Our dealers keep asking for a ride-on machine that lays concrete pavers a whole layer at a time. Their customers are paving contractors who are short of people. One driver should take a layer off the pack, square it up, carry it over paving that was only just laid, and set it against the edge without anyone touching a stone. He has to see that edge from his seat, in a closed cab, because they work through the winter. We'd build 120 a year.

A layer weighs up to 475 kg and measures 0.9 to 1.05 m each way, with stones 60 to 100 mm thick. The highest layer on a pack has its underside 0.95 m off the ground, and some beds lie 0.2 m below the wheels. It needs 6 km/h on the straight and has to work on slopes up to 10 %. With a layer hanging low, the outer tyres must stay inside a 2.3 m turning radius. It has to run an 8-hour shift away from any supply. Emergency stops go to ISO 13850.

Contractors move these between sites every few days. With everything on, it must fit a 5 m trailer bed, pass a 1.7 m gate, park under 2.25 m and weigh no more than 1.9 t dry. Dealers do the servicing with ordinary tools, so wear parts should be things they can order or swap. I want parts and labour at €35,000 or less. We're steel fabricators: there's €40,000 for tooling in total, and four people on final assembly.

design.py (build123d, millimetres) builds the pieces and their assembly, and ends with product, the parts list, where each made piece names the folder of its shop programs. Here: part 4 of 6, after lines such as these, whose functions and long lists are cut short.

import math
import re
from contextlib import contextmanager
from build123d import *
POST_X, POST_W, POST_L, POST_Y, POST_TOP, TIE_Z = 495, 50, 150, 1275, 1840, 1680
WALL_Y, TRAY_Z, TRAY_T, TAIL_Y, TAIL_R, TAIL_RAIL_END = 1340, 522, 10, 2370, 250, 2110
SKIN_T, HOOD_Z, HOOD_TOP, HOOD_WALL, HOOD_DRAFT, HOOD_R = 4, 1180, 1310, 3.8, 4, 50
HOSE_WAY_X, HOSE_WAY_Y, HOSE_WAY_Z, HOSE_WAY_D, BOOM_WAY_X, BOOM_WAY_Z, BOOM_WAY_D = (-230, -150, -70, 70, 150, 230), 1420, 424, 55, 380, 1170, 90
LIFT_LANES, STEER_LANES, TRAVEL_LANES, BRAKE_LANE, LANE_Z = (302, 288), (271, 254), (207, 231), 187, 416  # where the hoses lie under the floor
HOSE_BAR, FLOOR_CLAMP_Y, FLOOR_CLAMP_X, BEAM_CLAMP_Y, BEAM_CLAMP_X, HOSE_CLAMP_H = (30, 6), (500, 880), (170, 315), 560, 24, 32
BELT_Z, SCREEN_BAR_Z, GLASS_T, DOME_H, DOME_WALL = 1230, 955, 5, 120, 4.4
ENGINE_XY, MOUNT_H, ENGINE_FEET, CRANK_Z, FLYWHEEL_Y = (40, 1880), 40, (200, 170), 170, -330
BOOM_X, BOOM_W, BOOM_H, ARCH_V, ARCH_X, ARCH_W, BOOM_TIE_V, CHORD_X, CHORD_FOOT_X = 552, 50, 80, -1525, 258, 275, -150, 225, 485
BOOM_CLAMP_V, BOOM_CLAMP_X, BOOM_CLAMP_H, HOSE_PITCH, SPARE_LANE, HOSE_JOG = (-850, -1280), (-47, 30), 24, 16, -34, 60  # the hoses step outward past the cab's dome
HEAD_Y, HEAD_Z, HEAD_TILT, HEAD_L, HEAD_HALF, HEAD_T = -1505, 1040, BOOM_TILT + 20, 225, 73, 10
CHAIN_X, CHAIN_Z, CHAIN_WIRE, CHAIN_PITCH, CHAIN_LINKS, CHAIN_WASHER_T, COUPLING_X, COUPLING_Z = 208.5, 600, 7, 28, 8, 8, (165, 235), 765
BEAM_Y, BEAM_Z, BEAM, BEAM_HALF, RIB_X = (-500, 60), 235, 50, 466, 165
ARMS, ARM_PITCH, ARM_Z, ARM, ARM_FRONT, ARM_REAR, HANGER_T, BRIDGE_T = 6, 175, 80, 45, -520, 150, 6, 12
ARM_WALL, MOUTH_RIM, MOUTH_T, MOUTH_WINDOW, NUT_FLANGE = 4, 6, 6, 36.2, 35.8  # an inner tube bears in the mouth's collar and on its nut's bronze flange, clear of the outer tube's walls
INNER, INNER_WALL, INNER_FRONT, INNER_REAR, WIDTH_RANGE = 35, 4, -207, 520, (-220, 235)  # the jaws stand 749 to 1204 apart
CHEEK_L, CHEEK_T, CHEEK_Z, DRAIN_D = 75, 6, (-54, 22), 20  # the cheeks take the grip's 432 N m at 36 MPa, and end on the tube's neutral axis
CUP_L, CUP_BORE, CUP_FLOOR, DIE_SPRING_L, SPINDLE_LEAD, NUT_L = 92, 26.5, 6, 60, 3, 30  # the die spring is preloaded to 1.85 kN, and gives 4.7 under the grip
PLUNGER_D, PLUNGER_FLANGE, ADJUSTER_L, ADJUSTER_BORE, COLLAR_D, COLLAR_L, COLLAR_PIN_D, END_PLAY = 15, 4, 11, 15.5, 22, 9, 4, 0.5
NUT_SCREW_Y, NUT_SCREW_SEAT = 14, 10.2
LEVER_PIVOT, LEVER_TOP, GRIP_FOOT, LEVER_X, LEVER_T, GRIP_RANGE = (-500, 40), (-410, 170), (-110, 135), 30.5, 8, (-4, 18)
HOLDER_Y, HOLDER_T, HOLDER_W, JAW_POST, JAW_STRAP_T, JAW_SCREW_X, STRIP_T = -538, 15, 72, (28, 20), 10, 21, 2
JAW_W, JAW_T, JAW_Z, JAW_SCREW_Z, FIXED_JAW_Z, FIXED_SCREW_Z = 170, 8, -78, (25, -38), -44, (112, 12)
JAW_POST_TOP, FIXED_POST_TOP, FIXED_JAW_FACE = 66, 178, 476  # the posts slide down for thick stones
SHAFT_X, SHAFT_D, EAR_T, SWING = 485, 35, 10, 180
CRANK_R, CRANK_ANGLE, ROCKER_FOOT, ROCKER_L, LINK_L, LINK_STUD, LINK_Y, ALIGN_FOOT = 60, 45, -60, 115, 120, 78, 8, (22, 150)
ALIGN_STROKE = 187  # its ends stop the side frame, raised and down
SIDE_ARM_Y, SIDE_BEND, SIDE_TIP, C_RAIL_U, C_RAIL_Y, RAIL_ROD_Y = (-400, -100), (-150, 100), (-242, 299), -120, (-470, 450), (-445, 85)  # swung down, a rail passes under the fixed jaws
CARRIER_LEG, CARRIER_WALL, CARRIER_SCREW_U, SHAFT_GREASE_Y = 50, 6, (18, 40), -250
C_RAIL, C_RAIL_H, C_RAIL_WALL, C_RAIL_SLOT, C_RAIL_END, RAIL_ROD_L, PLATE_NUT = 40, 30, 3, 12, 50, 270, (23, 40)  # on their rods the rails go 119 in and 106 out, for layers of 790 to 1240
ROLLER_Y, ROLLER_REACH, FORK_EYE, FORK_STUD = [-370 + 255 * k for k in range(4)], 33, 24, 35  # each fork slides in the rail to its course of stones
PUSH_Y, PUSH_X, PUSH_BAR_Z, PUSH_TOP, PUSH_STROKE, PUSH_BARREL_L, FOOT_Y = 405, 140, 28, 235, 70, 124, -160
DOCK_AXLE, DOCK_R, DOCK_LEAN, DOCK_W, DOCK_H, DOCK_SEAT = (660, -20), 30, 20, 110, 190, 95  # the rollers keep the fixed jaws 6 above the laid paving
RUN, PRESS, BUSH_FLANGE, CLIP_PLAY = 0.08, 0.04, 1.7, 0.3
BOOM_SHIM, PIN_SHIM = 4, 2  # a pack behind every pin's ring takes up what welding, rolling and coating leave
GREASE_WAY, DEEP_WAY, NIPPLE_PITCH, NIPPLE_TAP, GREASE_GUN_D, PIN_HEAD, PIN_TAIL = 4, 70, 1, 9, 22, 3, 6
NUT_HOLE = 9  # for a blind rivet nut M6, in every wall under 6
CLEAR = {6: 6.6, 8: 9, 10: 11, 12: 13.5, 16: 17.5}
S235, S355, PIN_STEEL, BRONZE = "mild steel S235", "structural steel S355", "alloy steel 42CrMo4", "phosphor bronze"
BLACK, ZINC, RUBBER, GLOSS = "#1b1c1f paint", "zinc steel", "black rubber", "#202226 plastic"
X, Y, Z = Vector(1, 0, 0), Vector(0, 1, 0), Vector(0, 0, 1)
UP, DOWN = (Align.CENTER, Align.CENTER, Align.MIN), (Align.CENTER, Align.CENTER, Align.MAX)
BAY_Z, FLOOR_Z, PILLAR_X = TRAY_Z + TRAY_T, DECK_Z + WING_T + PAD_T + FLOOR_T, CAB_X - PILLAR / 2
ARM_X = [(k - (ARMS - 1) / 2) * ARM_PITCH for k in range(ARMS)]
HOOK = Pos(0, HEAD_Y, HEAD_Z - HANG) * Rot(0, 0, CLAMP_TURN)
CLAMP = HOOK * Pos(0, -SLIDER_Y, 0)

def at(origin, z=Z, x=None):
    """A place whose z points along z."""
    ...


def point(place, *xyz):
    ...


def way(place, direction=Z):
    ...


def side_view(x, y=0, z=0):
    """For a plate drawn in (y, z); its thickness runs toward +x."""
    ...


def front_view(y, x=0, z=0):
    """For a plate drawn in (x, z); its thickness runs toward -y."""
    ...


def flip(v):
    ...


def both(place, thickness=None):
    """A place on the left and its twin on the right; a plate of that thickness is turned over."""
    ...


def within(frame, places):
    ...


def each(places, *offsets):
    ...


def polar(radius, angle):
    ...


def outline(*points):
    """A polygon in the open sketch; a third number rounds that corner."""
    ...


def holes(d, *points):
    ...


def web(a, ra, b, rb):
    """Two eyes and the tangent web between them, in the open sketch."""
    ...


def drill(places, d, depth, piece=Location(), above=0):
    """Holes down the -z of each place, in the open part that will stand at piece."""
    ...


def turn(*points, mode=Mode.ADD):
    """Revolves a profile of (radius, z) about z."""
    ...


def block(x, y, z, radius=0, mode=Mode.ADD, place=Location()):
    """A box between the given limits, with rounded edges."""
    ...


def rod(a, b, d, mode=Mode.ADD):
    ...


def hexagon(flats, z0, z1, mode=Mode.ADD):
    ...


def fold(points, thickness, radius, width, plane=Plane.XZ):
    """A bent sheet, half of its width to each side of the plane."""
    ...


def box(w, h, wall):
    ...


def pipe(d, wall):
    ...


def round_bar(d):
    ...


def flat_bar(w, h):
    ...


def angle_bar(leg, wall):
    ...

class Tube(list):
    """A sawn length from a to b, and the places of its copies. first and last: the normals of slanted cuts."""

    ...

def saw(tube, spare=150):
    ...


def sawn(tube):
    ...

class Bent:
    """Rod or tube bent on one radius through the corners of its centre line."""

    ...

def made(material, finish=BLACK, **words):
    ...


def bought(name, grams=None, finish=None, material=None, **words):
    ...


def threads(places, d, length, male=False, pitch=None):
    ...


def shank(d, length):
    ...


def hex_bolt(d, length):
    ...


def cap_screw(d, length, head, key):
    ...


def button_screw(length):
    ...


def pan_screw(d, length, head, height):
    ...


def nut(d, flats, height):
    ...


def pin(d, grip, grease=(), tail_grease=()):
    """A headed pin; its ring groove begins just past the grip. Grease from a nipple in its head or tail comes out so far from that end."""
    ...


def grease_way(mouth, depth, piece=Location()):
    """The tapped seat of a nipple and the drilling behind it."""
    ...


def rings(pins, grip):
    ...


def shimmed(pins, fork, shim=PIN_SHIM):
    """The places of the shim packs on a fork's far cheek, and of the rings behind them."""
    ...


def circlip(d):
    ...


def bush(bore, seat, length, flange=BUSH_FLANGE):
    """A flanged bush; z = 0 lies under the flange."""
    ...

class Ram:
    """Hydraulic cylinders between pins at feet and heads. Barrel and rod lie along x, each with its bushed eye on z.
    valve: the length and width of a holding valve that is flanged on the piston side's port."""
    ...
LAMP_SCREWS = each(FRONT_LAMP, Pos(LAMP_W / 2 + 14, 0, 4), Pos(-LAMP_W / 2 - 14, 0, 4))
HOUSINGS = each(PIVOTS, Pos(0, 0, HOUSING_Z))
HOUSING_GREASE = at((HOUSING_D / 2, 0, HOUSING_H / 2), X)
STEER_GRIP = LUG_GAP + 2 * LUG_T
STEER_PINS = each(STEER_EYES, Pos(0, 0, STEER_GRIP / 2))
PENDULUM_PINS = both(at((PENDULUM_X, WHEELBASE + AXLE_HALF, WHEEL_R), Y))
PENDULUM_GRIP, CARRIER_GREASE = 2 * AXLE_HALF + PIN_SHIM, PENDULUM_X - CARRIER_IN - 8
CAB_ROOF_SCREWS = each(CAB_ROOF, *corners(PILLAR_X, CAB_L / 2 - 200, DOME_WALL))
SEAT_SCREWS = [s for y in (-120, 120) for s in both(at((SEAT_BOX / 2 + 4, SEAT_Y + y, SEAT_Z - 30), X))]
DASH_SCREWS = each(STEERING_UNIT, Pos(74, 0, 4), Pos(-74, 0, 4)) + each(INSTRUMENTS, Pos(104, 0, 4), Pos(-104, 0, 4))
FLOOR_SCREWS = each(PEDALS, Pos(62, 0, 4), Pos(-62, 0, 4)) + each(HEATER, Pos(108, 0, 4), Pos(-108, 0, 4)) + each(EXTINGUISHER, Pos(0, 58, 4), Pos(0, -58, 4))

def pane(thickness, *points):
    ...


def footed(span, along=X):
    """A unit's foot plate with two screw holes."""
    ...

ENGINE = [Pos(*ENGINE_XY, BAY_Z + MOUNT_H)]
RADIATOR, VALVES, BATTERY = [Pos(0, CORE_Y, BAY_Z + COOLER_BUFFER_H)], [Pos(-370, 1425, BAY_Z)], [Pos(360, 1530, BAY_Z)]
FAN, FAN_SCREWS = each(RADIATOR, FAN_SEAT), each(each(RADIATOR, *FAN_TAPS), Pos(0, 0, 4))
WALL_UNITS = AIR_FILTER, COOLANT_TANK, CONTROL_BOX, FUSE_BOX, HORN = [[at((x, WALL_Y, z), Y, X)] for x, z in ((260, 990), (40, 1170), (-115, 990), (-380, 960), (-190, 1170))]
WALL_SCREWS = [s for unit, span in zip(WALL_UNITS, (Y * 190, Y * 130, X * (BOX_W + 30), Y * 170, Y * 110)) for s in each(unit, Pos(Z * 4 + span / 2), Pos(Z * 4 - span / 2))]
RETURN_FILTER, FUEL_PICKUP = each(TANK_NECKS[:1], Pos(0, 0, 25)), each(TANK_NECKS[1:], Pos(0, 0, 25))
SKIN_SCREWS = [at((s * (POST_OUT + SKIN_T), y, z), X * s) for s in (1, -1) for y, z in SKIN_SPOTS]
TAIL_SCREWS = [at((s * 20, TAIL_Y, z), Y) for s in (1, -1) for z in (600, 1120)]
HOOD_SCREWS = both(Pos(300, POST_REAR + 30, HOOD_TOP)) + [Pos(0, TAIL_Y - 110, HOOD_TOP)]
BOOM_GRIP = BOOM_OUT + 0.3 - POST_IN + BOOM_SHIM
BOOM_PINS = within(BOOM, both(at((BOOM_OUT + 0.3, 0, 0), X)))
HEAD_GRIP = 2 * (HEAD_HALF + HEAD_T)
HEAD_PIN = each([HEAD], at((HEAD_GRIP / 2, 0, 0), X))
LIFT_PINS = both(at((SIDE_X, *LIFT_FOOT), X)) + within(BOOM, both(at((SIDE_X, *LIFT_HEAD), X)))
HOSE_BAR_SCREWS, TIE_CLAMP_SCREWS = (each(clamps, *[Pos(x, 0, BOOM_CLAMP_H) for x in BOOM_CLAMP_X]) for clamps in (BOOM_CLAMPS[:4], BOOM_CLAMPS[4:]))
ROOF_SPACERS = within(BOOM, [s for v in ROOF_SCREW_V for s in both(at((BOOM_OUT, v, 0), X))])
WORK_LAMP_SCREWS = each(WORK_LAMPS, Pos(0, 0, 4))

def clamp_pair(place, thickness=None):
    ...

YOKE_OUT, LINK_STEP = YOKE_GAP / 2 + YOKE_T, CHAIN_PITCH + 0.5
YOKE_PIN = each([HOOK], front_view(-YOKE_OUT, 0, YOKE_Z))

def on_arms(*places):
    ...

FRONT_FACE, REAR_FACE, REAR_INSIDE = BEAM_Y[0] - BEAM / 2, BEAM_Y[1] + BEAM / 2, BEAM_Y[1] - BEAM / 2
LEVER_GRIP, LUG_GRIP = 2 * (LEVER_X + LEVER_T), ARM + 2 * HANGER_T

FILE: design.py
POST_Y0 = HOLDER_Y - HOLDER_T
STRAP_Y = POST_Y0 - JAW_POST[1]
LEVERS = on_arms(*both(side_view(LEVER_X, *LEVER_PIVOT), LEVER_T))
LEVER_BUSHES = on_arms(*both(at((LEVER_X, *LEVER_PIVOT), -X)))
HOLDERS = on_arms(front_view(HOLDER_Y))
JAW_POSTS = on_arms(front_view(POST_Y0, 0, JAW_Z + JAW_T))
JAW_PLATES = on_arms(Pos(0, POST_Y0, JAW_Z))
JAWS, END_JAWS = JAW_PLATES[1:-1], clamp_pair(Pos(ARM_X[-1], POST_Y0, JAW_Z), JAW_T)
JAW_STRAPS = on_arms(*[front_view(STRAP_Y, 0, z) for z in JAW_SCREW_Z])
LINK_STRIP = each([CLAMP], front_view(STRAP_Y - JAW_STRAP_T, 0, JAW_SCREW_Z[1]))
JAW_SCREWS = on_arms(*[front_view(STRAP_Y - JAW_STRAP_T - k * STRIP_T, s * JAW_SCREW_X, z) for k, z in enumerate(JAW_SCREW_Z) for s in (1, -1)])
LEVER_PINS, LEVER_TOP_PINS = (on_arms(at((LEVER_GRIP / 2, *spot), X)) for spot in (LEVER_PIVOT, LEVER_TOP))
GRIP_FOOT_PINS = on_arms(at((LUG_GRIP / 2, *GRIP_FOOT), X))
CX, CY = way(CLAMP, X), way(CLAMP, Y)
GRIP_RAM = Ram(25, 35, 16, 16, (ARM - 1, 2 * LEVER_X - 1), 24, 54, 41, *[[point(CLAMP, x, *spot) for x in ARM_X] for spot in (GRIP_FOOT, LEVER_TOP)], [-CX] * ARMS, valve=(36, 17))


@made(S355)
def make_jaw_lever():
    top, front = Vector(LEVER_TOP) - Vector(LEVER_PIVOT), HOLDER_Y - LEVER_PIVOT[0]
    with BuildPart() as p:
        with BuildSketch():
            web((0, 0), 30, top, 18)
            outline((front, -95), (front + 20, -95, 6), (front + 22, -40, 10), (10, -26), (0, 0), (-20, 22), (front, -2))  # stays 23 behind the jaw's face
            holes(20, (0, 0))
            holes(16, top)
        extrude(amount=LEVER_T)
    return p.part


@made(BRONZE, "bronze")
def make_lever_bush():
    return bush(16, 20, LEVER_T)


def holder(screws, width=HOLDER_W):
    with BuildPart() as p:
        with BuildSketch():
            outline(*[(s * width / 2, z, 5) for s, z in ((1, screws[0] + 20), (-1, screws[0] + 20), (-1, screws[1] - 17), (1, screws[1] - 17))])
            holes(12, *[(s * JAW_SCREW_X, z) for s in (1, -1) for z in screws])
        extrude(amount=HOLDER_T)
    return p.part


@made(S355)
def make_jaw_holder():
    return holder(JAW_SCREW_Z, LEVER_GRIP)


def jaw_post(height):
    return pane(JAW_POST[1], (-JAW_POST[0] / 2, 0), (JAW_POST[0] / 2, 0), (JAW_POST[0] / 2, height, 4), (-JAW_POST[0] / 2, height, 4))


@made(S355)
def make_jaw_post():
    return jaw_post(JAW_POST_TOP - JAW_Z - JAW_T)


def jaw(outer):
    return pane(JAW_T, (-JAW_W / 2, -35, 6), (outer, -35, 6), (outer, 60, 3), (-JAW_W / 2, 60, 3))


@made("wear steel 450 HB")
def make_moving_jaw():
    return jaw(JAW_W / 2)


@made("wear steel 450 HB")
def make_end_jaw():
    return jaw(48)


@made(S355)
def make_jaw_strap():
    with BuildPart() as p:
        with BuildSketch():
            RectangleRounded(HOLDER_W, 32, 6)
            holes(CLEAR[12], (JAW_SCREW_X, 0), (-JAW_SCREW_X, 0))
        extrude(amount=JAW_STRAP_T)
    return p.part


@made("spring steel")
def make_linking_strip():
    with BuildPart() as p:
        with BuildSketch():
            RectangleRounded(2 * ARM_X[-1] + HOLDER_W + 10, 34, 6)
            holes(CLEAR[12], *[(x + s * JAW_SCREW_X, 0) for x in ARM_X for s in (1, -1)])
        extrude(amount=STRIP_T)
    return p.part


@bought(GRIP_RAM.name + " and a pilot-operated check valve on the barrel", 1120, BLACK, "steel")
def make_grip_barrel():
    return GRIP_RAM.barrel()


@bought(GRIP_RAM.name + " and a pilot-operated check valve on the barrel", 420, "chrome", "steel")
def make_grip_rod():
    return GRIP_RAM.piston()


# ---------------------------------------------------------------- Telescopic arms with fixed jaws

ARM_MOUTH = front_view(ARM_FRONT, 0, ARM_Z)
SPRING_SEAT = 3 + CUP_FLOOR - CUP_L
# The preload is shut in between the cup's floor and the adjusting screw. The collar turns free in front of the plunger, and presses it in only under the grip
ADJUSTER_SEAT, COLLAR_PIN_Z, FIXED_POST_Y = SPRING_SEAT + DIE_SPRING_L + PLUNGER_FLANGE, END_PLAY + 5, INNER_REAR + HOLDER_T + JAW_POST[1]
SPRING_CUPS, SPINDLES = on_arms(ARM_MOUTH), on_arms(ARM_MOUTH)
DIE_SPRINGS, COLLARS, ADJUSTERS = (on_arms(ARM_MOUTH * Pos(0, 0, z)) for z in (SPRING_SEAT, END_PLAY, ADJUSTER_SEAT))
PLUNGERS, COLLAR_PINS = on_arms(ARM_MOUTH * at((0, 0, ADJUSTER_SEAT), -Z)), on_arms(ARM_MOUTH * at((-COLLAR_D / 2, 0, COLLAR_PIN_Z), X))
NUT_W = INNER - 2 * INNER_WALL - 0.2
SPINDLE_NUTS, NUT_TAPS = on_arms(front_view(INNER_FRONT, 0, ARM_Z)), both(at((NUT_W / 2, 0, -NUT_SCREW_Y), X))
NUT_SCREWS = each(SPINDLE_NUTS, *NUT_TAPS)  # fitted after plating; their heads lie in the tube's walls, where the outer tube keeps them
HOLDER_CHEEKS = on_arms(*both(side_view(INNER / 2, INNER_REAR, ARM_Z), CHEEK_T))
INNER_TUBES = Tube(box(INNER, INNER, INNER_WALL), (ARM_X[0], INNER_FRONT, ARM_Z), (ARM_X[0], INNER_REAR, ARM_Z), frame=CLAMP, more=[(k * ARM_PITCH, 0, 0) for k in range(1, ARMS)])
FIXED_HOLDERS = on_arms(front_view(INNER_REAR + HOLDER_T))
FIXED_POSTS = on_arms(front_view(FIXED_POST_Y, 0, FIXED_JAW_Z + JAW_T))
FIXED_JAWS = on_arms(Pos(0, FIXED_POST_Y, FIXED_JAW_Z))
UPPER_STRAPS, LOWER_STRAPS = (on_arms(at((0, FIXED_POST_Y, z), Y)) for z in FIXED_SCREW_Z)
FIXED_SCREWS = on_arms(*[at((s * JAW_SCREW_X, FIXED_POST_Y + JAW_STRAP_T, z), Y) for z in FIXED_SCREW_Z for s in (1, -1)])
DOCK_ARMS = (1, 4)
PLAIN_STRAPS = [s for k, s in enumerate(LOWER_STRAPS) if k not in DOCK_ARMS]
DOCK_BRACKETS = [CLAMP * Pos(ARM_X[k], FIXED_POST_Y, FIXED_SCREW_Z[1]) for k in DOCK_ARMS]
DOCK_BOWS = [CLAMP * Pos(ARM_X[k], *DOCK_AXLE) * Rot(DOCK_LEAN, 0, 0) for k in DOCK_ARMS]
DOCK_GRIP = DOCK_W + 12
DOCK_BOW = Bent(flat_bar(6, 32), [(s * (DOCK_W / 2 + 3), 0, z) for s, z in ((-1, -18), (-1, DOCK_H), (1, DOCK_H), (1, -18))], 40)
DOCK_ROLLERS, DOCK_PINS = each(DOCK_BOWS, at((0, 0, 0), X)), each(DOCK_BOWS, at((DOCK_GRIP / 2, 0, 0), X))
DOCK_SPINDLES = each(DOCK_BOWS, Pos(0, 0, DOCK_H + 3))  # they set the rollers from 30 higher to 50 lower
DOCK_BOW_NUTS = each(DOCK_BOWS, at((0, 0, DOCK_H - 3), -Z))
DOCK_UPPER_NUTS, DOCK_LOWER_NUTS = (each(DOCK_BOWS, at((0, 0, DOCK_SEAT + s * JAW_STRAP_T / 2), Z * s)) for s in (1, -1))
LEAD_SCREW = "lead screw Tr14x3 with square bronze nut, cross-drilled journal 12 and 8 mm hexagon"


@made(S355, threads=threads([Pos(0, 0, 3)], 28, 24, pitch=1.5))
def make_spring_cup():
    fit, flange, floor = ARM / 2 - ARM_WALL - 0.1, ARM / 2 - 1.5, 3 - CUP_L
    with BuildPart() as p:
        turn((14, 3), (flange, 3), (flange, 0), (fit, 0), (fit, floor + 1), (fit - 1, floor), (6.25, floor), (6.25, SPRING_SEAT), (CUP_BORE / 2, SPRING_SEAT), (CUP_BORE / 2, -21), (14, -21))
    return p.part


@bought("die spring JIS B 5012 brown 25 x 65, 370 N/mm, preloaded to 60", 140, "#6b4226 paint", "spring steel")
def make_die_spring():
    with BuildPart() as p:
        Cylinder(12.5, DIE_SPRING_L, align=UP)
        Hole(6.4)
    return p.part


@made(BRONZE, "bronze")
def make_spring_plunger():
    r, flange, bore, tip = PLUNGER_D / 2, CUP_BORE / 2 - 0.5, 6.1, ADJUSTER_SEAT
    with BuildPart() as p:
        turn((bore + 0.3, PLUNGER_FLANGE), (flange - 0.5, PLUNGER_FLANGE), (flange, PLUNGER_FLANGE - 0.5), (flange, 0), (r, 0), (r, tip + 0.3), (r - 0.2, tip), (bore + 0.2, tip),
             (bore, tip + 0.2), (bore, PLUNGER_FLANGE - 0.3))
    return p.part


@made("steel C45", ZINC)
def make_spindle_collar():
    r = COLLAR_D / 2
    with BuildPart() as p:
        turn((6, 0), (r - 0.5, 0), (r, 0.5), (r, COLLAR_L - 0.5), (r - 0.5, COLLAR_L), (6, COLLAR_L))
        drill([at((r, 0, COLLAR_PIN_Z - END_PLAY), X)], COLLAR_PIN_D, COLLAR_D)
    return p.part


@bought(f"hardened dowel pin ISO 8734 {COLLAR_PIN_D} m6 x {COLLAR_D}", 2.2, "steel", "bearing steel 100Cr6")
def make_collar_pin():
    with BuildPart() as p:
        Cylinder((COLLAR_PIN_D + 0.01) / 2, COLLAR_D, align=UP)
    return p.part


@made("steel C45", ZINC, threads=threads([Pos(0, 0, ADJUSTER_L)], 28, ADJUSTER_L, True, 1.5))
def make_adjusting_screw():
    bore = ADJUSTER_BORE / 2
    with BuildPart() as p:
        turn((bore, 0), (13, 0), (14, 1), (14, ADJUSTER_L - 1), (13, ADJUSTER_L), (bore, ADJUSTER_L))
        drill([Pos(s * 10.4, 0, ADJUSTER_L) for s in (1, -1)], 3, 5)  # for a pin spanner
    return p.part


@bought(LEAD_SCREW, 650, "steel", "steel")
def make_spindle():
    stop, shoulder, neck, r = ARM_FRONT - INNER_FRONT - NUT_L + 4 - WIDTH_RANGE[1], 3 - CUP_L - END_PLAY, END_PLAY + COLLAR_L, 5.98
    with BuildPart() as p:
        turn((0, neck), (r, neck), (r, shoulder), (7, shoulder), (7, stop), (11, stop), (11, stop - 6), (0, stop - 6))
        hexagon(8, neck, 20)
        drill([at((COLLAR_D / 2, 0, COLLAR_PIN_Z), X)], COLLAR_PIN_D, COLLAR_D)
    return p.part


@bought(LEAD_SCREW, 150, "bronze", BRONZE, threads=threads(NUT_TAPS, 6, 6.3))
def make_spindle_nut():
    with BuildPart() as p:
        with BuildSketch():
            RectangleRounded(NUT_FLANGE, NUT_FLANGE, 6)
        extrude(amount=4)
        with BuildSketch():
            RectangleRounded(NUT_W, NUT_W, INNER_WALL)
        extrude(amount=4 - NUT_L)
        rod((0, 0, 4), (0, 0, -NUT_L), 14.1, Mode.SUBTRACT)
        drill(NUT_TAPS, 6, NUT_W / 2)
    return p.part


@made(S355, ZINC)
def make_inner_tube():
    with BuildPart() as p:
        saw(INNER_TUBES)
        drill(PUSH_PLATE_SCREWS, NUT_HOLE, 14, INNER_TUBES[2])
        drill(NUT_SCREWS[:2], NUT_SCREW_SEAT, 2, INNER_TUBES[0], above=INNER_WALL + 2)
    return p.part


@made(S355, ZINC)
def make_fixed_holder():
    with BuildPart() as p:
        add(holder(FIXED_SCREW_Z))
        drill([Pos(0, ARM_Z, HOLDER_T)], DRAIN_D, HOLDER_T)  # the plating baths run through the tube; the post covers the hole
    return p.part


@made(S355, ZINC)
def make_holder_cheek():
    with BuildPart() as p:
        with BuildSketch():
            outline((0, CHEEK_Z[0]), (0, CHEEK_Z[1]), (-CHEEK_L, 5, 4), (-CHEEK_L, -5, 4), (-6, CHEEK_Z[0]))
        extrude(amount=CHEEK_T)
    return p.part


@made(S355)
def make_fixed_post():
    return jaw_post(FIXED_POST_TOP - FIXED_JAW_Z - JAW_T)


@made("wear steel 450 HB")
def make_fixed_jaw():
    face = FIXED_JAW_FACE - FIXED_POST_Y
    return pane(JAW_T, (-JAW_W / 2, face, 3), (JAW_W / 2, face, 3), (JAW_W / 2, face + 14, 5), (26, 14, 10), (-26, 14, 10), (-JAW_W / 2, face + 14, 5))


@made(S355)
def make_docking_bracket():  # its leg lies between the bow's and keeps it from turning
    seat = point(DOCK_BRACKETS[0].inverse() * DOCK_BOWS[0], 0, 0, DOCK_SEAT)
    seat, back = Vector(seat.Y, seat.Z), JAW_STRAP_T / 2
    knee = seat - polar((seat.X - back) / math.cos(math.radians(DOCK_LEAN)), DOCK_LEAN)
    with BuildPart() as p:
        fold([(back, -16), knee, seat + polar(20, DOCK_LEAN)], JAW_STRAP_T, 16, DOCK_W - 2, Plane.YZ)
        drill(FIXED_SCREWS[6:8], CLEAR[12], JAW_STRAP_T, DOCK_BRACKETS[0])
        drill(DOCK_UPPER_NUTS[:1], CLEAR[16], JAW_STRAP_T, DOCK_BRACKETS[0])
    return p.part


@made(S235)
def make_docking_bow():
    with BuildPart() as p:
        add(DOCK_BOW.part())
        drill(DOCK_PINS[:1], 16, DOCK_GRIP, DOCK_BOWS[0])
        drill(DOCK_SPINDLES[:1], CLEAR[16], 6, DOCK_BOWS[0])
    return p.part


@made("acetal (POM)", "#ece3c8 plastic")
def make_docking_roller():
    end = DOCK_W / 2 - 0.5
    half = [(8.1, end), (14, end), (14, 34), (22, 34), (DOCK_R, 18)]
    with BuildPart() as p:
        turn(*half, *[(r, -z) for r, z in half[::-1]])
    return p.part


# ---------------------------------------------------------------- Push-down device

PUSH_DECK = ARM_Z + INNER / 2
PUSH, PUSH_APEX = CLAMP * Pos(0, PUSH_Y, 0), PUSH_TOP + 75
PUSH_PLATE = each([PUSH], Pos(0, 0, PUSH_DECK))
PUSH_ARM, GUIDE_T, GUIDE_LEG, GUIDE_WINDOW = 2, 12, 15, (INNER + 3, INNER + 0.5)  # screwed to one arm, the plate slides along the next
PUSH_PLATE_SCREWS = each(PUSH_PLATE, *[Pos(ARM_X[PUSH_ARM], y, 8) for y in (-20, 20)])
PUSH_GUIDE = each(PUSH_PLATE, front_view(GUIDE_T / 2, ARM_X[PUSH_ARM + 1]))
PUSH_GUIDE_SCREWS = each(PUSH_PLATE, *[Pos(ARM_X[PUSH_ARM + 1] + s * (GUIDE_WINDOW[0] + GUIDE_LEG) / 2, 0, 8) for s in (1, -1)])
PUSH_BUSHES = each(PUSH_PLATE, *both(Pos(PUSH_X, 0, 8)))
PUSH_BAR = Tube(box(25, 25, 3), (-BEAM_HALF, 0, PUSH_BAR_Z), (BEAM_HALF, 0, PUSH_BAR_Z), -Z, frame=PUSH)
PUSH_RODS = Tube(round_bar(16), (PUSH_X, 0, PUSH_BAR_Z + 12.5), (PUSH_X, 0, PUSH_TOP), Y, frame=PUSH, twin=True)
PUSH_ROD_SCREWS = within(PUSH, both(at((PUSH_X, 0, PUSH_BAR_Z + 9.5), -Z)))  # tightened once the rods stand in their bushes
PUSH_SPRINGS = within(PUSH, both(Pos(PUSH_X, 0, PUSH_BAR_Z + 12.5)))
PUSH_SPRING = {"wire": 2.8, "outer": 30, "active_coils": 13, "free_length": 140, "fitted_length": PUSH_DECK - PUSH_BAR_Z - 12.5, "ends": "closed"}  # shot-peened, for millions of strokes
PUSH_BOW = each([PUSH], Pos(0, 0, PUSH_TOP))
PUSH_BOW_SCREWS = each(PUSH_BOW, *both(Pos(PUSH_X, 0, 8)))
PUSH_BARREL, PUSH_PISTON, PUSH_NUT = each(PUSH_PLATE, Pos(0, 0, 8)), each([PUSH], Pos(0, 0, PUSH_APEX)), each([PUSH], Pos(0, 0, PUSH_APEX + 8))
PUSH_BARREL_SCREWS = each(PUSH_BARREL, Pos(34, 0, 4), Pos(-34, 0, 4))
PUSH_PORTS = [Vector(0, -27, z) for z in (16, PUSH_BARREL_L - 12)]
PUSH_RAM = f"hydraulic cylinder 25/14 x {PUSH_STROKE}, double-acting, with foot flange"


@made(S235)
def make_push_plate():
    with BuildPart() as p:
        with BuildSketch():
            SlotOverall(2 * PUSH_X + 48, 48)
            RectangleRounded(ARM_PITCH + 70, 64, 7)
            holes(20, (PUSH_X, 0), (-PUSH_X, 0))
        extrude(amount=8)
        drill(PUSH_PLATE_SCREWS + PUSH_GUIDE_SCREWS, CLEAR[6], 8, PUSH_PLATE[0])
        drill(PUSH_BARREL_SCREWS, 6, 12, PUSH_PLATE[0])
    return p.part


@made(S235, ZINC)
def make_push_guide():
    inside, deep = GUIDE_WINDOW[0] / 2, -GUIDE_WINDOW[1]
    half = [(inside, deep, 2), (inside, 0), (inside + GUIDE_LEG, 0), (inside + GUIDE_LEG, deep - 10, 10)]
    with BuildPart() as p:
        with BuildSketch():
            outline(*half, *[(-c[0], *c[1:]) for c in half[::-1]])
        extrude(amount=GUIDE_T)
        drill(PUSH_GUIDE_SCREWS, 6, 8 + 20, PUSH_GUIDE[0])
    return p.part


@made(BRONZE, "bronze")
def make_push_bush():
    return bush(16.3, 20, 20)


@made(S235, ZINC)
def make_push_bar():
    with BuildPart() as p:
        saw(PUSH_BAR)
        drill(PUSH_ROD_SCREWS, CLEAR[8], 3, PUSH_BAR[0])
        drill(each(PUSH_ROD_SCREWS, Pos(0, 0, 22)), 14, 3, PUSH_BAR[0])
    return p.part


def tapped_bar(tube):
    with BuildPart() as p:
        saw(tube)
        drill([at((tube.length, 0, 0), X), at((0, 0, 0), -X)], 8, 18)
    return p.part


@made(S355, ZINC)
def make_push_rod():
    return tapped_bar(PUSH_RODS)


@made("spring steel", "blackened steel")
def make_push_spring():
    with BuildPart() as p:
        Cylinder(PUSH_SPRING["outer"] / 2, PUSH_SPRING["fitted_length"], align=UP)
        Hole(PUSH_SPRING["outer"] / 2 - PUSH_SPRING["wire"])
    return p.part


@made(S355)
def make_push_bow():
    half = [(PUSH_X + 22, 4), (PUSH_X - 38, 4), (38, PUSH_APEX - PUSH_TOP + 4)]
    with BuildPart() as p:
        fold(half + [(-x, z) for x, z in half[::-1]], 8, 12, 40)
        drill(PUSH_BOW_SCREWS, CLEAR[8], 8, PUSH_BOW[0])
        drill(PUSH_NUT, CLEAR[12], 8, PUSH_BOW[0])
    return p.part


@bought(PUSH_RAM, 680, BLACK, "steel")
def make_push_barrel():
    with BuildPart() as p:
        footed(68)
        Cylinder(17.5, PUSH_BARREL_L, align=UP)
        for port in PUSH_PORTS:
            rod(Z * port.Z, port, 14)
        turn((0, 14), (12.5, 14), (12.5, 32 + PUSH_STROKE), (7.1, 32 + PUSH_STROKE), (7.1, PUSH_BARREL_L), (0, PUSH_BARREL_L), mode=Mode.SUBTRACT)
    return p.part


@bought(PUSH_RAM, 240, "chrome", "steel", threads=threads([Pos(0, 0, 20)], 12, 20, True))
def make_push_piston():
    low = PUSH_DECK + 8 + 14 + PUSH_STROKE - PUSH_APEX
    with BuildPart() as p:
        turn((0, low), (12.4, low), (12.4, low + 18), (7, low + 18), (7, -8), (12, -8), (12, 0), (6, 0), (6, 20), (0, 20))
    return p.part


# ---------------------------------------------------------------- Side frames, drawn in (u, z) from their shaft

def on_side(y, spot=(0, 0), thickness=None):
    return clamp_pair(front_view(y, SHAFT_X + spot[0], BEAM_Z + spot[1]), thickness)


def linked(y, a, b, thickness):
    """The places of a link from a to b, its back at y."""
    return clamp_pair(front_view(y, SHAFT_X + a.X, BEAM_Z + a.Y) * Rot(0, 0, math.degrees(math.atan2(b.Y - a.Y, b.X - a.X))), thickness)


def side_tube(section, spot, span, up=Z):
    return Tube(section, *[(SHAFT_X + spot[0], y, BEAM_Z + spot[1]) for y in span], up, frame=CLAMP, twin=True)


def across(u, ys, out=1):
    return [p for y in ys for p in clamp_pair(at((SHAFT_X + u, y, BEAM_Z + SIDE_TIP[1]), X * out, Z))]


CRANK_PIN, ROCKER_PIN = polar(CRANK_R, CRANK_ANGLE), Vector(ROCKER_FOOT, 0)
REACH = CRANK_PIN - ROCKER_PIN
KNUCKLE = ROCKER_PIN + REACH.normalized().rotate(Axis.Z, -math.degrees(math.acos((ROCKER_L ** 2 + REACH.length ** 2 - LINK_L ** 2) / (2 * ROCKER_L * REACH.length)))) * ROCKER_L
SIDE_SHAFTS = side_tube(pipe(SHAFT_D, 8), (0, 0), (FRONT_FACE + 2, REAR_FACE - 2))
SIDE_AXLES, SHAFT_GREASE = side_tube(round_bar(16), (0, 0), (FRONT_FACE - EAR_T, REAR_FACE + EAR_T)), 13
SHAFT_BUSHES = on_side(FRONT_FACE + 2) + clamp_pair(at((SHAFT_X, REAR_FACE - 2, BEAM_Z), Y))
AXLE_CAPS = on_side(FRONT_FACE - EAR_T) + clamp_pair(at((SHAFT_X, REAR_FACE + EAR_T, BEAM_Z), Y))
AXLE_CAP_SCREWS = each(AXLE_CAPS, Pos(0, 0, 6))
SIDE_ARMS = [a for y in SIDE_ARM_Y for a in on_side(y + 6, thickness=12)]
SIDE_BRACES = side_tube(pipe(22, 4), (SIDE_BEND[0] + 8, SIDE_BEND[1]), (SIDE_ARM_Y[0] + 6, SIDE_ARM_Y[1] - 6))
CRANKS = on_side(LINK_Y + 6, thickness=12)
CRANK_BUSHES, SHAFT_NIPPLES = each(CRANKS, Pos(CRANK_PIN)), clamp_pair(Pos(SHAFT_X, SHAFT_GREASE_Y, BEAM_Z + SHAFT_D / 2))
HEEL_U, HEEL_Z = SIDE_TIP[0] - CARRIER_WALL, SIDE_TIP[1] + C_RAIL_H / 2 - CARRIER_LEG
CARRIER_ENDS = [Vector(SHAFT_X + HEEL_U, y, BEAM_Z + HEEL_Z) for y in (RAIL_ROD_Y[1] + 25, RAIL_ROD_Y[0] - 25)]
CARRIER_BARS = Tube(angle_bar(CARRIER_LEG, CARRIER_WALL), *CARRIER_ENDS, frame=CLAMP)
CARRIER_BARS.append(CLAMP * at(flip(CARRIER_ENDS[1]), Z, Y))  # the right one is turned end for end
CARRIER_SCREWS = [s for y in SIDE_ARM_Y for u in CARRIER_SCREW_U for s in clamp_pair(Pos(SHAFT_X + HEEL_U + u, y, BEAM_Z + HEEL_Z + CARRIER_WALL))]
C_RAIL_FACE = C_RAIL_U + C_RAIL
C_RAILS = side_tube(box(C_RAIL_H, C_RAIL, C_RAIL_WALL), (C_RAIL_U + C_RAIL / 2, SIDE_TIP[1]), C_RAIL_Y, X)
ROD_PLATES, FORK_PLATES = across(C_RAIL_U + C_RAIL_WALL, RAIL_ROD_Y), across(C_RAIL_FACE - C_RAIL_WALL, ROLLER_Y, -1)
RAIL_RODS = each(ROD_PLATES, Pos(0, 0, 12))
RAIL_NUTS, OUTER_NUTS, INNER_NUTS = across(C_RAIL_U, RAIL_ROD_Y, -1), across(SIDE_TIP[0], RAIL_ROD_Y), across(HEEL_U, RAIL_ROD_Y, -1)
FORK_NUTS = across(C_RAIL_FACE, ROLLER_Y)
ROLLER_FORKS = each(FORK_NUTS, Pos(0, 0, ROLLER_REACH - FORK_EYE))
ROLLERS = each(FORK_NUTS, at((0, 0, ROLLER_REACH), X))
ROLLER_PINS = each(ROLLERS, Pos(0, 0, -14))
ROCKERS = linked(REAR_INSIDE - 2, ROCKER_PIN, KNUCKLE, 10)
ROCKER_HUBS, ROCKER_GRIP = on_side(REAR_INSIDE - 12, (ROCKER_FOOT, 0), 12), EAR_T + BEAM + 24
ROCKER_BUSHES = clamp_pair(at((SHAFT_X + ROCKER_FOOT, REAR_INSIDE - 2, BEAM_Z), Y))
LINKS = [k for y in (LINK_Y + 14.5, LINK_Y - 6.5) for k in linked(y, CRANK_PIN, KNUCKLE, 8)]
LINK_BUSHES = each(LINKS, Pos(LINK_L, 0, 0))
CRANK_GRIP, KNUCKLE_GRIP = 29, REAR_INSIDE - 2 - LINK_Y + 14.5
STUD_SPOT = CRANK_PIN + (KNUCKLE - CRANK_PIN).normalized() * LINK_STUD
LINK_STUDS = side_tube(round_bar(12), (STUD_SPOT.X, STUD_SPOT.Y), (LINK_Y - CRANK_GRIP / 2, LINK_Y + CRANK_GRIP / 2))
ROCKER_PINS, CRANK_PINS, KNUCKLE_PINS = (clamp_pair(at((SHAFT_X + p.X, y, BEAM_Z + p.Y), Y))
                                         for p, y in ((ROCKER_PIN, REAR_FACE + EAR_T), (CRANK_PIN, LINK_Y + 14.5), (KNUCKLE, REAR_INSIDE - 2)))
ALIGN_FOOT_PINS = clamp_pair(front_view(REAR_INSIDE - LUG_GRIP, *ALIGN_FOOT))
ALIGN_RAM = Ram(36, 44, 18, 16, (ARM - 4, 11.6), 24, ALIGN_STROKE, ALIGN_STROKE, [point(CLAMP, s * ALIGN_FOOT[0], LINK_Y, ALIGN_FOOT[1]) for s in (1, -1)],
                [point(CLAMP, s * (SHAFT_X + KNUCKLE.X), LINK_Y, BEAM_Z + KNUCKLE.Y) for s in (1, -1)], [-CY, CY])

@made(S355)
def make_side_shaft():
    with BuildPart() as p:
        saw(SIDE_SHAFTS)
        ends = [at((0, 0, 0), -X), at((SIDE_SHAFTS.length, 0, 0), X)]
        drill(ends, 20, 26)
        with Locations(*each(ends, Pos(0, 0, -26))):
            Cone(0, 9.75, 3.5, align=DOWN, mode=Mode.SUBTRACT)  # the drill's point
        grease_way(SHAFT_NIPPLES[0], SHAFT_GREASE, SIDE_SHAFTS[0])  # the grease goes along the axle to both bushes
    return p.part


@made("steel C45", ZINC)
def make_side_axle():
    return tapped_bar(SIDE_AXLES)


@made(BRONZE, "bronze")
def make_shaft_bush():
    return bush(16.1, 20, 20)


@made(S235, ZINC)
def make_axle_cap():
    with BuildPart() as p:
        Cylinder(21, 6, align=UP)
        Hole(CLEAR[8] / 2)
    return p.part


@made(S355)
def make_side_arm():
    (u, z), lip = SIDE_BEND, HEEL_U - 8
    with BuildPart() as p:
        with BuildSketch():
            outline((-16, -20), (u - 20, z - 15, 220), (lip, HEEL_Z - 35, 60), (lip, HEEL_Z + 10, 3), (HEEL_U, HEEL_Z + 10), (HEEL_U, HEEL_Z), (HEEL_U + CARRIER_LEG + 2, HEEL_Z, 2),
                    (u + 20, z + 15, 220), (16, 20))
            Circle(26)
            holes(SHAFT_D + 0.3, (0, 0))
        extrude(amount=12)
        drill(CARRIER_SCREWS[:4:2], 6, CARRIER_WALL + 18, SIDE_ARMS[0])
    return p.part


@made(S355)
def make_side_brace():
    return sawn(SIDE_BRACES)


@made(S355)
def make_side_crank():
    with BuildPart() as p:
        with BuildSketch():
            web((0, 0), 26, CRANK_PIN, 18)
            holes(SHAFT_D + 0.3, (0, 0))
            holes(18, CRANK_PIN)
        extrude(amount=12)
    return p.part


def wrapped_bush(length):
    with BuildPart() as p:
        Cylinder(9, length, align=UP)
        Hole(8)
    return p.part


@bought("wrapped bronze bush ISO 3547 16 x 18 x 12, with grease pockets", 6, "bronze", BRONZE)
def make_crank_bush():
    return wrapped_bush(12)


@bought("wrapped bronze bush ISO 3547 16 x 18 x 8, lined with PTFE to run dry", 4, "bronze", BRONZE)
def make_link_bush():
    return wrapped_bush(8)


@made(S355)
def make_side_rocker():
    with BuildPart() as p:
        with BuildSketch():
            web((0, 0), 19, (ROCKER_L, 0), 17)
            holes(20, (0, 0))
            holes(16, (ROCKER_L, 0))
        extrude(amount=10)
    return p.part


@made(S355)
def make_rocker_hub():
    with BuildPart() as p:
        Cylinder(16, 12, align=UP)
        Hole(10)
    return p.part


@made(S355)
def make_side_link():
    with BuildPart() as p:
        with BuildSketch():
            SlotCenterPoint((LINK_L / 2, 0), (0, 0), 32)
            holes(16, (0, 0))
            holes(18, (LINK_L, 0))
            holes(12.2, (LINK_STUD, 0))
        extrude(amount=8)
    return p.part


@made(S355)
def make_link_stud():
    return sawn(LINK_STUDS)


@made(S355, ZINC)
def make_carrier_bar():  # drilled for either side
    with BuildPart() as p:
        saw(CARRIER_BARS)
        for k, bar in enumerate(CARRIER_BARS):
            drill(CARRIER_SCREWS[k::2], CLEAR[6], CARRIER_WALL, bar)
        drill(OUTER_NUTS[::2], CLEAR[16], CARRIER_WALL, CARRIER_BARS[0])
    return p.part


@made(S235, ZINC)
def make_pressure_rail():
    with BuildPart() as p:
        saw(C_RAILS)
        drill(RAIL_NUTS[::2], CLEAR[16], C_RAIL_WALL, C_RAILS[0])
        with BuildSketch(Plane((C_RAILS.length / 2, 0, C_RAIL / 2))):
            SlotOverall(C_RAILS.length - 2 * C_RAIL_END, C_RAIL_SLOT)
        extrude(amount=-C_RAIL_WALL, mode=Mode.SUBTRACT)
    return p.part


def plate_nut(d, thickness):
    half, edge = PLATE_NUT[0] / 2, 2.6
    with BuildPart() as p:
        with BuildSketch(Plane.XZ):
            outline((half - edge, 0), (half, edge), (half, thickness), (-half, thickness), (-half, edge), (edge - half, 0))
        extrude(amount=PLATE_NUT[1] / 2, both=True)
        Hole(d / 2)
    return p.part


@bought("channel nut M16, 40 x 23 x 12", 66, ZINC, "steel", threads=threads([Pos(0, 0, 12)], 16, 12))
def make_rod_plate():
    return plate_nut(16, 12)


@bought("channel nut M10, 40 x 23 x 8", 50, ZINC, "steel", threads=threads([Pos(0, 0, 8)], 10, 8))
def make_fork_plate():
    return plate_nut(10, 8)


@bought(f"ROD M16x{RAIL_ROD_L}", finish=ZINC)
def make_rail_rod():
    with BuildPart() as p:
        shank(16, RAIL_ROD_L)
    return p.part


@bought("fork end 8 x 19 with M10 stud", 110, ZINC, "steel", threads=threads([Location()], 10, FORK_STUD, True))
def make_roller_fork():
    with BuildPart() as p:
        shank(10, FORK_STUD)
        block((-14, 14), (-12, 12), (0, FORK_EYE + 11), 4)
        block((-7.3, 7.3), (-20, 20), (FORK_EYE - 19, 50), mode=Mode.SUBTRACT)
        rod((-20, 0, FORK_EYE), (20, 0, FORK_EYE), 8, Mode.SUBTRACT)
    return p.part


@made("acetal (POM)", "#c9ccce plastic")
def make_pressure_roller():
    with BuildPart() as p:
        turn((4.1, -7), (17, -7), (18, -6), (18, 6), (17, 7), (4.1, 7))
    return p.part


@bought(ALIGN_RAM.name, 1450, BLACK, "steel")
def make_aligning_barrel():
    return ALIGN_RAM.barrel()


@bought(ALIGN_RAM.name, 620, "chrome", "steel")
def make_aligning_rod():
    return ALIGN_RAM.piston()


# ---------------------------------------------------------------- Pins and standard parts

def nuts(screws, grip=4):
    return each(screws, Pos(0, 0, -grip))


POST_SKIN_SCREWS, RAIL_SKIN_SCREWS = SKIN_SCREWS[:2] + SKIN_SCREWS[4:6], SKIN_SCREWS[2:4] + SKIN_SCREWS[6:]
CHASSIS_RIVETS = nuts(LAMP_SCREWS + WALL_SCREWS + WORK_LAMP_SCREWS[2:]) + nuts(RAIL_SKIN_SCREWS + TAIL_SCREWS, SKIN_T) + nuts(HOOD_SCREWS, HOOD_WALL)
CAB_RIVETS = nuts(SEAT_SCREWS + DASH_SCREWS + FLOOR_SCREWS) + nuts(CAB_ROOF_SCREWS, DOME_WALL)
BOOM_RIVETS, ARM_RIVETS = nuts(WORK_LAMP_SCREWS[:2]) + nuts(ROOF_SPACERS, 0) + nuts(TIE_CLAMP_SCREWS, BOOM_CLAMP_H), nuts(PUSH_PLATE_SCREWS, 8)
PENDULUM_RINGS, BOOM_RINGS = rings(PENDULUM_PINS, PENDULUM_GRIP), rings(BOOM_PINS, BOOM_GRIP)
(STEER_SHIMS, STEER_RINGS), (LIFT_SHIMS, LIFT_RINGS) = shimmed(STEER_PINS, STEER_GRIP), shimmed(LIFT_PINS, STEER_GRIP)
(HEAD_SHIM, HEAD_RING), (YOKE_SHIM, YOKE_RING) = shimmed(HEAD_PIN, HEAD_GRIP, BOOM_SHIM), shimmed(YOKE_PIN, 2 * YOKE_OUT, BOOM_SHIM)
(LEVER_SHIMS, LEVER_RINGS), (LEVER_TOP_SHIMS, LEVER_TOP_RINGS) = shimmed(LEVER_PINS, LEVER_GRIP), shimmed(LEVER_TOP_PINS, LEVER_GRIP)
(GRIP_FOOT_SHIMS, GRIP_FOOT_RINGS), (ALIGN_FOOT_SHIMS, ALIGN_FOOT_RINGS) = shimmed(GRIP_FOOT_PINS, LUG_GRIP), shimmed(ALIGN_FOOT_PINS, LUG_GRIP)
(CRANK_SHIMS, CRANK_RINGS), (KNUCKLE_SHIMS, KNUCKLE_RINGS) = shimmed(CRANK_PINS, CRANK_GRIP), shimmed(KNUCKLE_PINS, KNUCKLE_GRIP)
(ROCKER_SHIMS, ROCKER_RINGS), (DOCK_SHIMS, DOCK_RINGS) = shimmed(ROCKER_PINS, ROCKER_GRIP), shimmed(DOCK_PINS, DOCK_GRIP)
STEER_NIPPLES, LIFT_NIPPLES, BOOM_NIPPLES, HEAD_NIPPLES, YOKE_NIPPLE = (each(pins, Pos(0, 0, PIN_HEAD)) for pins in (STEER_PINS, LIFT_PINS, BOOM_PINS, HEAD_PIN, YOKE_PIN))
LEVER_TOP_NIPPLES, GRIP_FOOT_NIPPLES, ALIGN_FOOT_NIPPLES, CRANK_NIPPLES, ROCKER_NIPPLES = (
    each(pins, Pos(0, 0, PIN_HEAD)) for pins in (LEVER_TOP_PINS, GRIP_FOOT_PINS, ALIGN_FOOT_PINS, CRANK_PINS, ROCKER_PINS))
HEAD_TAIL_NIPPLE, LEVER_NIPPLES, KNUCKLE_NIPPLES = (each(clips, Pos(0, 0, PIN_TAIL - CLIP_PLAY)) for clips in (HEAD_RING, LEVER_RINGS, KNUCKLE_RINGS))
HOUSING_NIPPLES = each(HOUSINGS, HOUSING_GREASE)
CLAMP_NIPPLES = LEVER_TOP_NIPPLES + GRIP_FOOT_NIPPLES + ALIGN_FOOT_NIPPLES + CRANK_NIPPLES + KNUCKLE_NIPPLES + SHAFT_NIPPLES
# How far behind a pin's head, and before its tail, the grease comes out
CYLINDER_GREASE, BOOM_GREASE, YOKE_GREASE = PIN_HEAD + STEER_GRIP / 2, PIN_HEAD + BOOM_W / 2, PIN_HEAD + YOKE_OUT
HEAD_GREASE = (PIN_HEAD + HEAD_T + 10, PIN_TAIL + BOOM_SHIM + HEAD_T + 10)
LEVER_TOP_GREASE, FOOT_GREASE, CRANK_GREASE, ROCKER_GREASE = PIN_HEAD + LEVER_GRIP / 2, PIN_HEAD + LUG_GRIP / 2, PIN_HEAD + CRANK_GRIP / 2, PIN_HEAD + ROCKER_GRIP - 12
LEVER_GREASE, KNUCKLE_GREASE = [PIN_TAIL + PIN_SHIM + x for x in (LEVER_T / 2 + 1, LEVER_GRIP - LEVER_T / 2)], PIN_TAIL + PIN_SHIM + CRANK_GRIP / 2


@made(PIN_STEEL, ZINC)
def make_cylinder_pin():
    return pin(20, STEER_GRIP + PIN_SHIM, [CYLINDER_GREASE])


@made(PIN_STEEL, ZINC)
def make_pendulum_pin():
    return pin(20, PENDULUM_GRIP)


@made(PIN_STEEL, ZINC)
def make_boom_pin():
    return pin(25, BOOM_GRIP, [BOOM_GREASE])


@made(PIN_STEEL, ZINC)
def make_head_pin():
    return pin(25, HEAD_GRIP + BOOM_SHIM, HEAD_GREASE[:1], HEAD_GREASE[1:])


@made(PIN_STEEL, ZINC)
def make_crossbeam_pin():
    return pin(25, 2 * YOKE_OUT + BOOM_SHIM, [YOKE_GREASE])


@made(PIN_STEEL, ZINC)
def make_lever_pin():
    return pin(16, LEVER_GRIP + PIN_SHIM, tail_grease=LEVER_GREASE)


@made(PIN_STEEL, ZINC)
def make_lever_top_pin():
    return pin(16, LEVER_GRIP + PIN_SHIM, [LEVER_TOP_GREASE])


@made(PIN_STEEL, ZINC)
def make_rocker_pin():
    return pin(16, ROCKER_GRIP + PIN_SHIM, [ROCKER_GREASE])


@made(PIN_STEEL, ZINC)
def make_foot_pin():
    return pin(16, LUG_GRIP + PIN_SHIM, [FOOT_GREASE])


@made(PIN_STEEL, ZINC)
def make_crank_pin():
    return pin(16, CRANK_GRIP + PIN_SHIM, [CRANK_GREASE])


@made(PIN_STEEL, ZINC)
def make_knuckle_pin():
    return pin(16, KNUCKLE_GRIP + PIN_SHIM, tail_grease=[KNUCKLE_GREASE])


@made(PIN_STEEL, ZINC)
def make_docking_pin():
    return pin(16, DOCK_GRIP + PIN_SHIM)


@bought("circlip DIN 471 16", finish="blackened steel", material="spring steel", flexible=True)
def make_circlip_16():
    return circlip(16)


@bought("circlip DIN 471 20", finish="blackened steel", material="spring steel", flexible=True)
def make_circlip_20():
    return circlip(20)


@bought("circlip DIN 471 25", finish="blackened steel", material="spring steel", flexible=True)
def make_circlip_25():
    return circlip(25)


@bought("ISO4017 M8x12", finish=ZINC)
def make_bolt_m8x12():
    return hex_bolt(8, 12)


@bought("ISO4017 M8x20", finish=ZINC)
def make_bolt_m8x20():
    return hex_bolt(8, 20)


@bought("ISO4017 M8x65", finish=ZINC)
def make_bolt_m8x65():
    return hex_bolt(8, 65)


@bought("ISO4017 M10x20", finish=ZINC)
def make_bolt_m10x20():
    return hex_bolt(10, 20)


@bought("ISO4017 M10x25", finish=ZINC)
def make_bolt_m10x25():
    return hex_bolt(10, 25)


@bought("ISO4017 M10x35", finish=ZINC)
def make_bolt_m10x35():
    return hex_bolt(10, 35)


@bought("ISO4017 M10x40", finish=ZINC)
def make_bolt_m10x40():
    return hex_bolt(10, 40)


@bought("ISO4017 M16x150", finish=ZINC)
def make_docking_spindle():
    return hex_bolt(16, 150)


@bought("ISO7380 M6x12", finish=ZINC)
def make_button_screw_m6x12():
    return button_screw(12)


@bought("ISO7380 M6x20", finish=ZINC)
def make_button_screw_m6x20():
    return button_screw(20)


@bought("ISO7380 M6x40", finish=ZINC)
def make_button_screw_m6x40():
    return button_screw(40)


@bought("low-head cap screw DIN 7984 M6x6", 3, ZINC, "steel", threads=threads([Location()], 6, 6, True))
def make_low_head_screw():
    with BuildPart() as p:
        shank(6, 6)
        turn((0, 0), (5, 0), (5, 3.6), (4.6, 4), (0, 4))
        hexagon(4, 1, 4, Mode.SUBTRACT)
    return p.part


@bought("ISO4762 M6x25", finish=ZINC)
def make_cap_screw_m6x25():
    return cap_screw(6, 25, 10, 5)


@bought("ISO4762 M6x30", finish=ZINC)
def make_cap_screw_m6x30():
    return cap_screw(6, 30, 10, 5)


@bought("ISO4762 M6x40", finish=ZINC)
def make_cap_screw_m6x40():
    return cap_screw(6, 40, 10, 5)


@bought("ISO4762 M8x16", finish=ZINC)
def make_cap_screw_m8x16():
    return cap_screw(8, 16, 13, 6)


@bought("ISO4762 M10x25", finish=ZINC)
def make_cap_screw_m10x25():
    return cap_screw(10, 25, 16, 8)


@bought("ISO4762 M12x30", finish=ZINC)
def make_cap_screw_m12x30():
    return cap_screw(12, 30, 18, 10)


@bought("ISO4762 M12x40", finish=ZINC)
def make_cap_screw_m12x40():
    return cap_screw(12, 40, 18, 10)


@bought("ISO4762 M16x60", finish=ZINC)
def make_cap_screw_m16x60():
    return cap_screw(16, 60, 24, 14)


@bought("ISO7045 M3x8", finish=ZINC)
def make_pan_screw_m3x8():
    return pan_screw(3, 8, 5.6, 2.4)


@bought("ISO7045 M4x12", finish=ZINC)
def make_pan_screw_m4x12():
    return pan_screw(4, 12, 8, 3.1)


@bought("ISO4032 M6", finish=ZINC)
def make_nut_m6():
    return nut(6, 10, 5.2)


@bought("ISO4032 M10", finish=ZINC)
def make_nut_m10():
    return nut(10, 16, 8.4)


@bought("ISO4035 M16", finish=ZINC)
def make_thin_nut_m16():
    return nut(16, 24, 8)


@bought("ISO4035 M24x2", finish=ZINC)
def make_thin_nut_m24():
    return nut(24, 36, 12)


@bought("ISO4032 M12", finish=ZINC)
def make_nut_m12():
    return nut(12, 18, 10.8)


@bought("ISO4032 M20", finish=ZINC)
def make_nut_m20():
    return nut(20, 30, 18)


def nipple(d):
    with BuildPart() as p:
        shank(d, 5.5)
        hexagon(d + 1, 0, 3)
        turn((0, 3), (2.4, 3), (2.4, 5.5), (3.25, 7.5, 2), (2, 10.5), (0, 10.5))
    return p.part


@bought("grease nipple DIN 71412 A M6", 3, ZINC, "steel", threads=threads([Location()], 6, 5.5, True))
def make_grease_nipple():
    return nipple(6)


@bought("grease nipple DIN 71412 A M8x1", 5, ZINC, "steel", threads=threads([Location()], 8, 5.5, True, NIPPLE_PITCH))
def make_grease_nipple_m8():
    return nipple(8)


def shim_pack(bore, outside, thickness):
    with BuildPart() as p:
        Cylinder(outside / 2, thickness, align=UP)
        Hole(bore / 2)
    return p.part


@bought("pack of shim rings DIN 988 25 x 35, 4 thick, picked to fit", 14, "steel", "steel")
def make_boom_shim():
    return shim_pack(25.1, 35, BOOM_SHIM)


@bought("pack of shim rings DIN 988 20 x 28, 2 thick, picked to fit", 5, "steel", "steel")
def make_pendulum_shim():
    return shim_pack(20.1, 28, PIN_SHIM)


@bought("pack of shim rings DIN 988 16 x 22, 2 thick, picked to fit", 3, "steel", "steel")
def make_clamp_shim():
    return shim_pack(16.1, 22, PIN_SHIM)


@bought("ISO2338 8x28")
def make_dowel():
    with BuildPart() as p:
        Cylinder(4, 28, align=UP)
    return p.part


def panel_screw(length):
    with BuildPart() as p:
        shank(6, length)
        turn((0, 0), (9, 0), (9, 1.2), (5.25, 1.2), (5.25, 2), (3.6, 3.8), (2.4, 4.5), (0, 4.5))
        hexagon(4, 2.4, 4.5, Mode.SUBTRACT)
    return p.part


@bought("panel screw M6x12, button head with captive washer 18", 6, ZINC, "steel", threads=threads([Location()], 6, 12, True))
def make_short_panel_screw():
    return panel_screw(12)


@bought("panel screw M6x20, button head with captive washer 18", 8, ZINC, "steel", threads=threads([Location()], 6, 20, True))
def make_long_panel_screw():
    return panel_screw(20)


@bought("knurled thumb screw DIN 653 M6x20", 21, ZINC, "steel", threads=threads([Location()], 6, 20, True))
def make_thumb_screw():  # the hood comes off without a tool
    with BuildPart() as p:
        shank(6, 20)
        turn((0, 0), (12, 0), (12, 4.5), (11.5, 5), (0, 5))
    return p.part


@bought("blind rivet nut M6, flush head", 4, ZINC, "steel", threads=threads([Pos(0, 0, -6.5)], 6, 8))
def make_rivet_nut():
    with BuildPart() as p:
        turn((3, -14.5), (NUT_HOLE / 2, -14.5), (NUT_HOLE / 2, 0), (3.5, 0), (3.5, -6.5), (3, -6.5))
    return p.part


@bought("ISO4026 M6x16")
def make_set_screw():
    with BuildPart() as p:
        shank(6, 16)
        hexagon(3, -3.5, 0, Mode.SUBTRACT)
    return p.part


@made(S355, ZINC)
def make_chain_washer():  # thick enough to bridge a link's eye
    with BuildPart() as p:
        Cylinder(12.5, CHAIN_WASHER_T, align=UP)
        Hole(CLEAR[10] / 2)
    return p.part


@bought("ISO7040 M10", finish=ZINC)
def make_locking_nut_m10():
    with BuildPart() as p:
        hexagon(16, 0, 8.4)
        turn((0, 8.4), (7.5, 8.4), (6.4, 11.4), (0, 11.4))
        Hole(5)
    return p.part


@bought("flange bolt DIN 6921 M12x45", 56, ZINC, "steel", threads=threads([Location()], 12, 45, True))
def make_flange_bolt():
    with BuildPart() as p:
        shank(12, 45)
        turn((0, 0), (13.3, 0), (13.3, 1.8), (8, 4), (0, 4))
        hexagon(16, 0, 11.5)
    return p.part


# ---------------------------------------------------------------- Hoses and cables

CABLES = []


def line(d, *stops, radius=None, finish=RUBBER):
    """A hose or cable through the corners of its run; a body's name holds for the corners after it."""
    body, spots = "chassis", []
    for stop in stops:
        if isinstance(stop, str):
            body = stop
        else:
            spots.append((body, Vector(stop)))
    legs = [b[1] - a[1] for a, b in zip(spots, spots[1:])]
    turns = [0, *(math.tan(math.radians(a.get_angle(b) / 2)) for a, b in zip(legs, legs[1:])), 0]
    room = [0.97 * leg.length / max(turns[k] + turns[k + 1], 0.01) for k, leg in enumerate(legs)]
    through = [[*spots[0], legs[0].normalized()]]
    for k, (body, spot) in enumerate(spots[1:-1], 1):
        back = turns[k] * min(radius or 4 * d, room[k - 1], room[k])
        through += [[body, spot + legs[n].normalized() * back * s, legs[n].normalized()] for n, s in ((k - 1, -1), (k, 1))]
    CABLES.append({"d": d, "finish": finish, "through": through + [[*spots[-1], legs[-1].normalized()]]})


def trunk(x, y, top, z, end):
    """The corners of a run down through the engine tray and forward through the rear tube."""
    return (x, y, top), (x, y, z), (x, end, z)


def engine(*xyz):
    return point(ENGINE[0], *xyz)


def clamp(*xyz):
    return point(CLAMP, *xyz)


def hook(*xyz):
    return point(HOOK, *xyz)


VALVE_SIDE, VALVE_TOP = VALVES[0].position.X + 62, BAY_Z + 280
FUSE_X, FUSE_Y, FUSE_LOW, FUSE_TOP = FUSE_BOX[0].position.X, WALL_Y + 30, FUSE_BOX[0].position.Z - 70, FUSE_BOX[0].position.Z + 70
PUMP_LOW, COOLER_Y, RISER_Y, UNDER_FLOOR = engine(0, 0, CRANK_Z - 72).Z, FAN[0].position.Y, POST_Y - 15, HOSE_WAY_Z + 20
SUCTION, POLES = point(RETURN_FILTER[0], 38, 0, 30), [point(BATTERY[0], 55, y, 192) for y in (-110, 110)]


def clamped(x):
    """The corners of a run forward through the clamps under the floor."""
    return (x, FLOOR_CLAMP_Y[1] + 50, LANE_Z), (x, FLOOR_CLAMP_Y[0] - 45, LANE_Z)
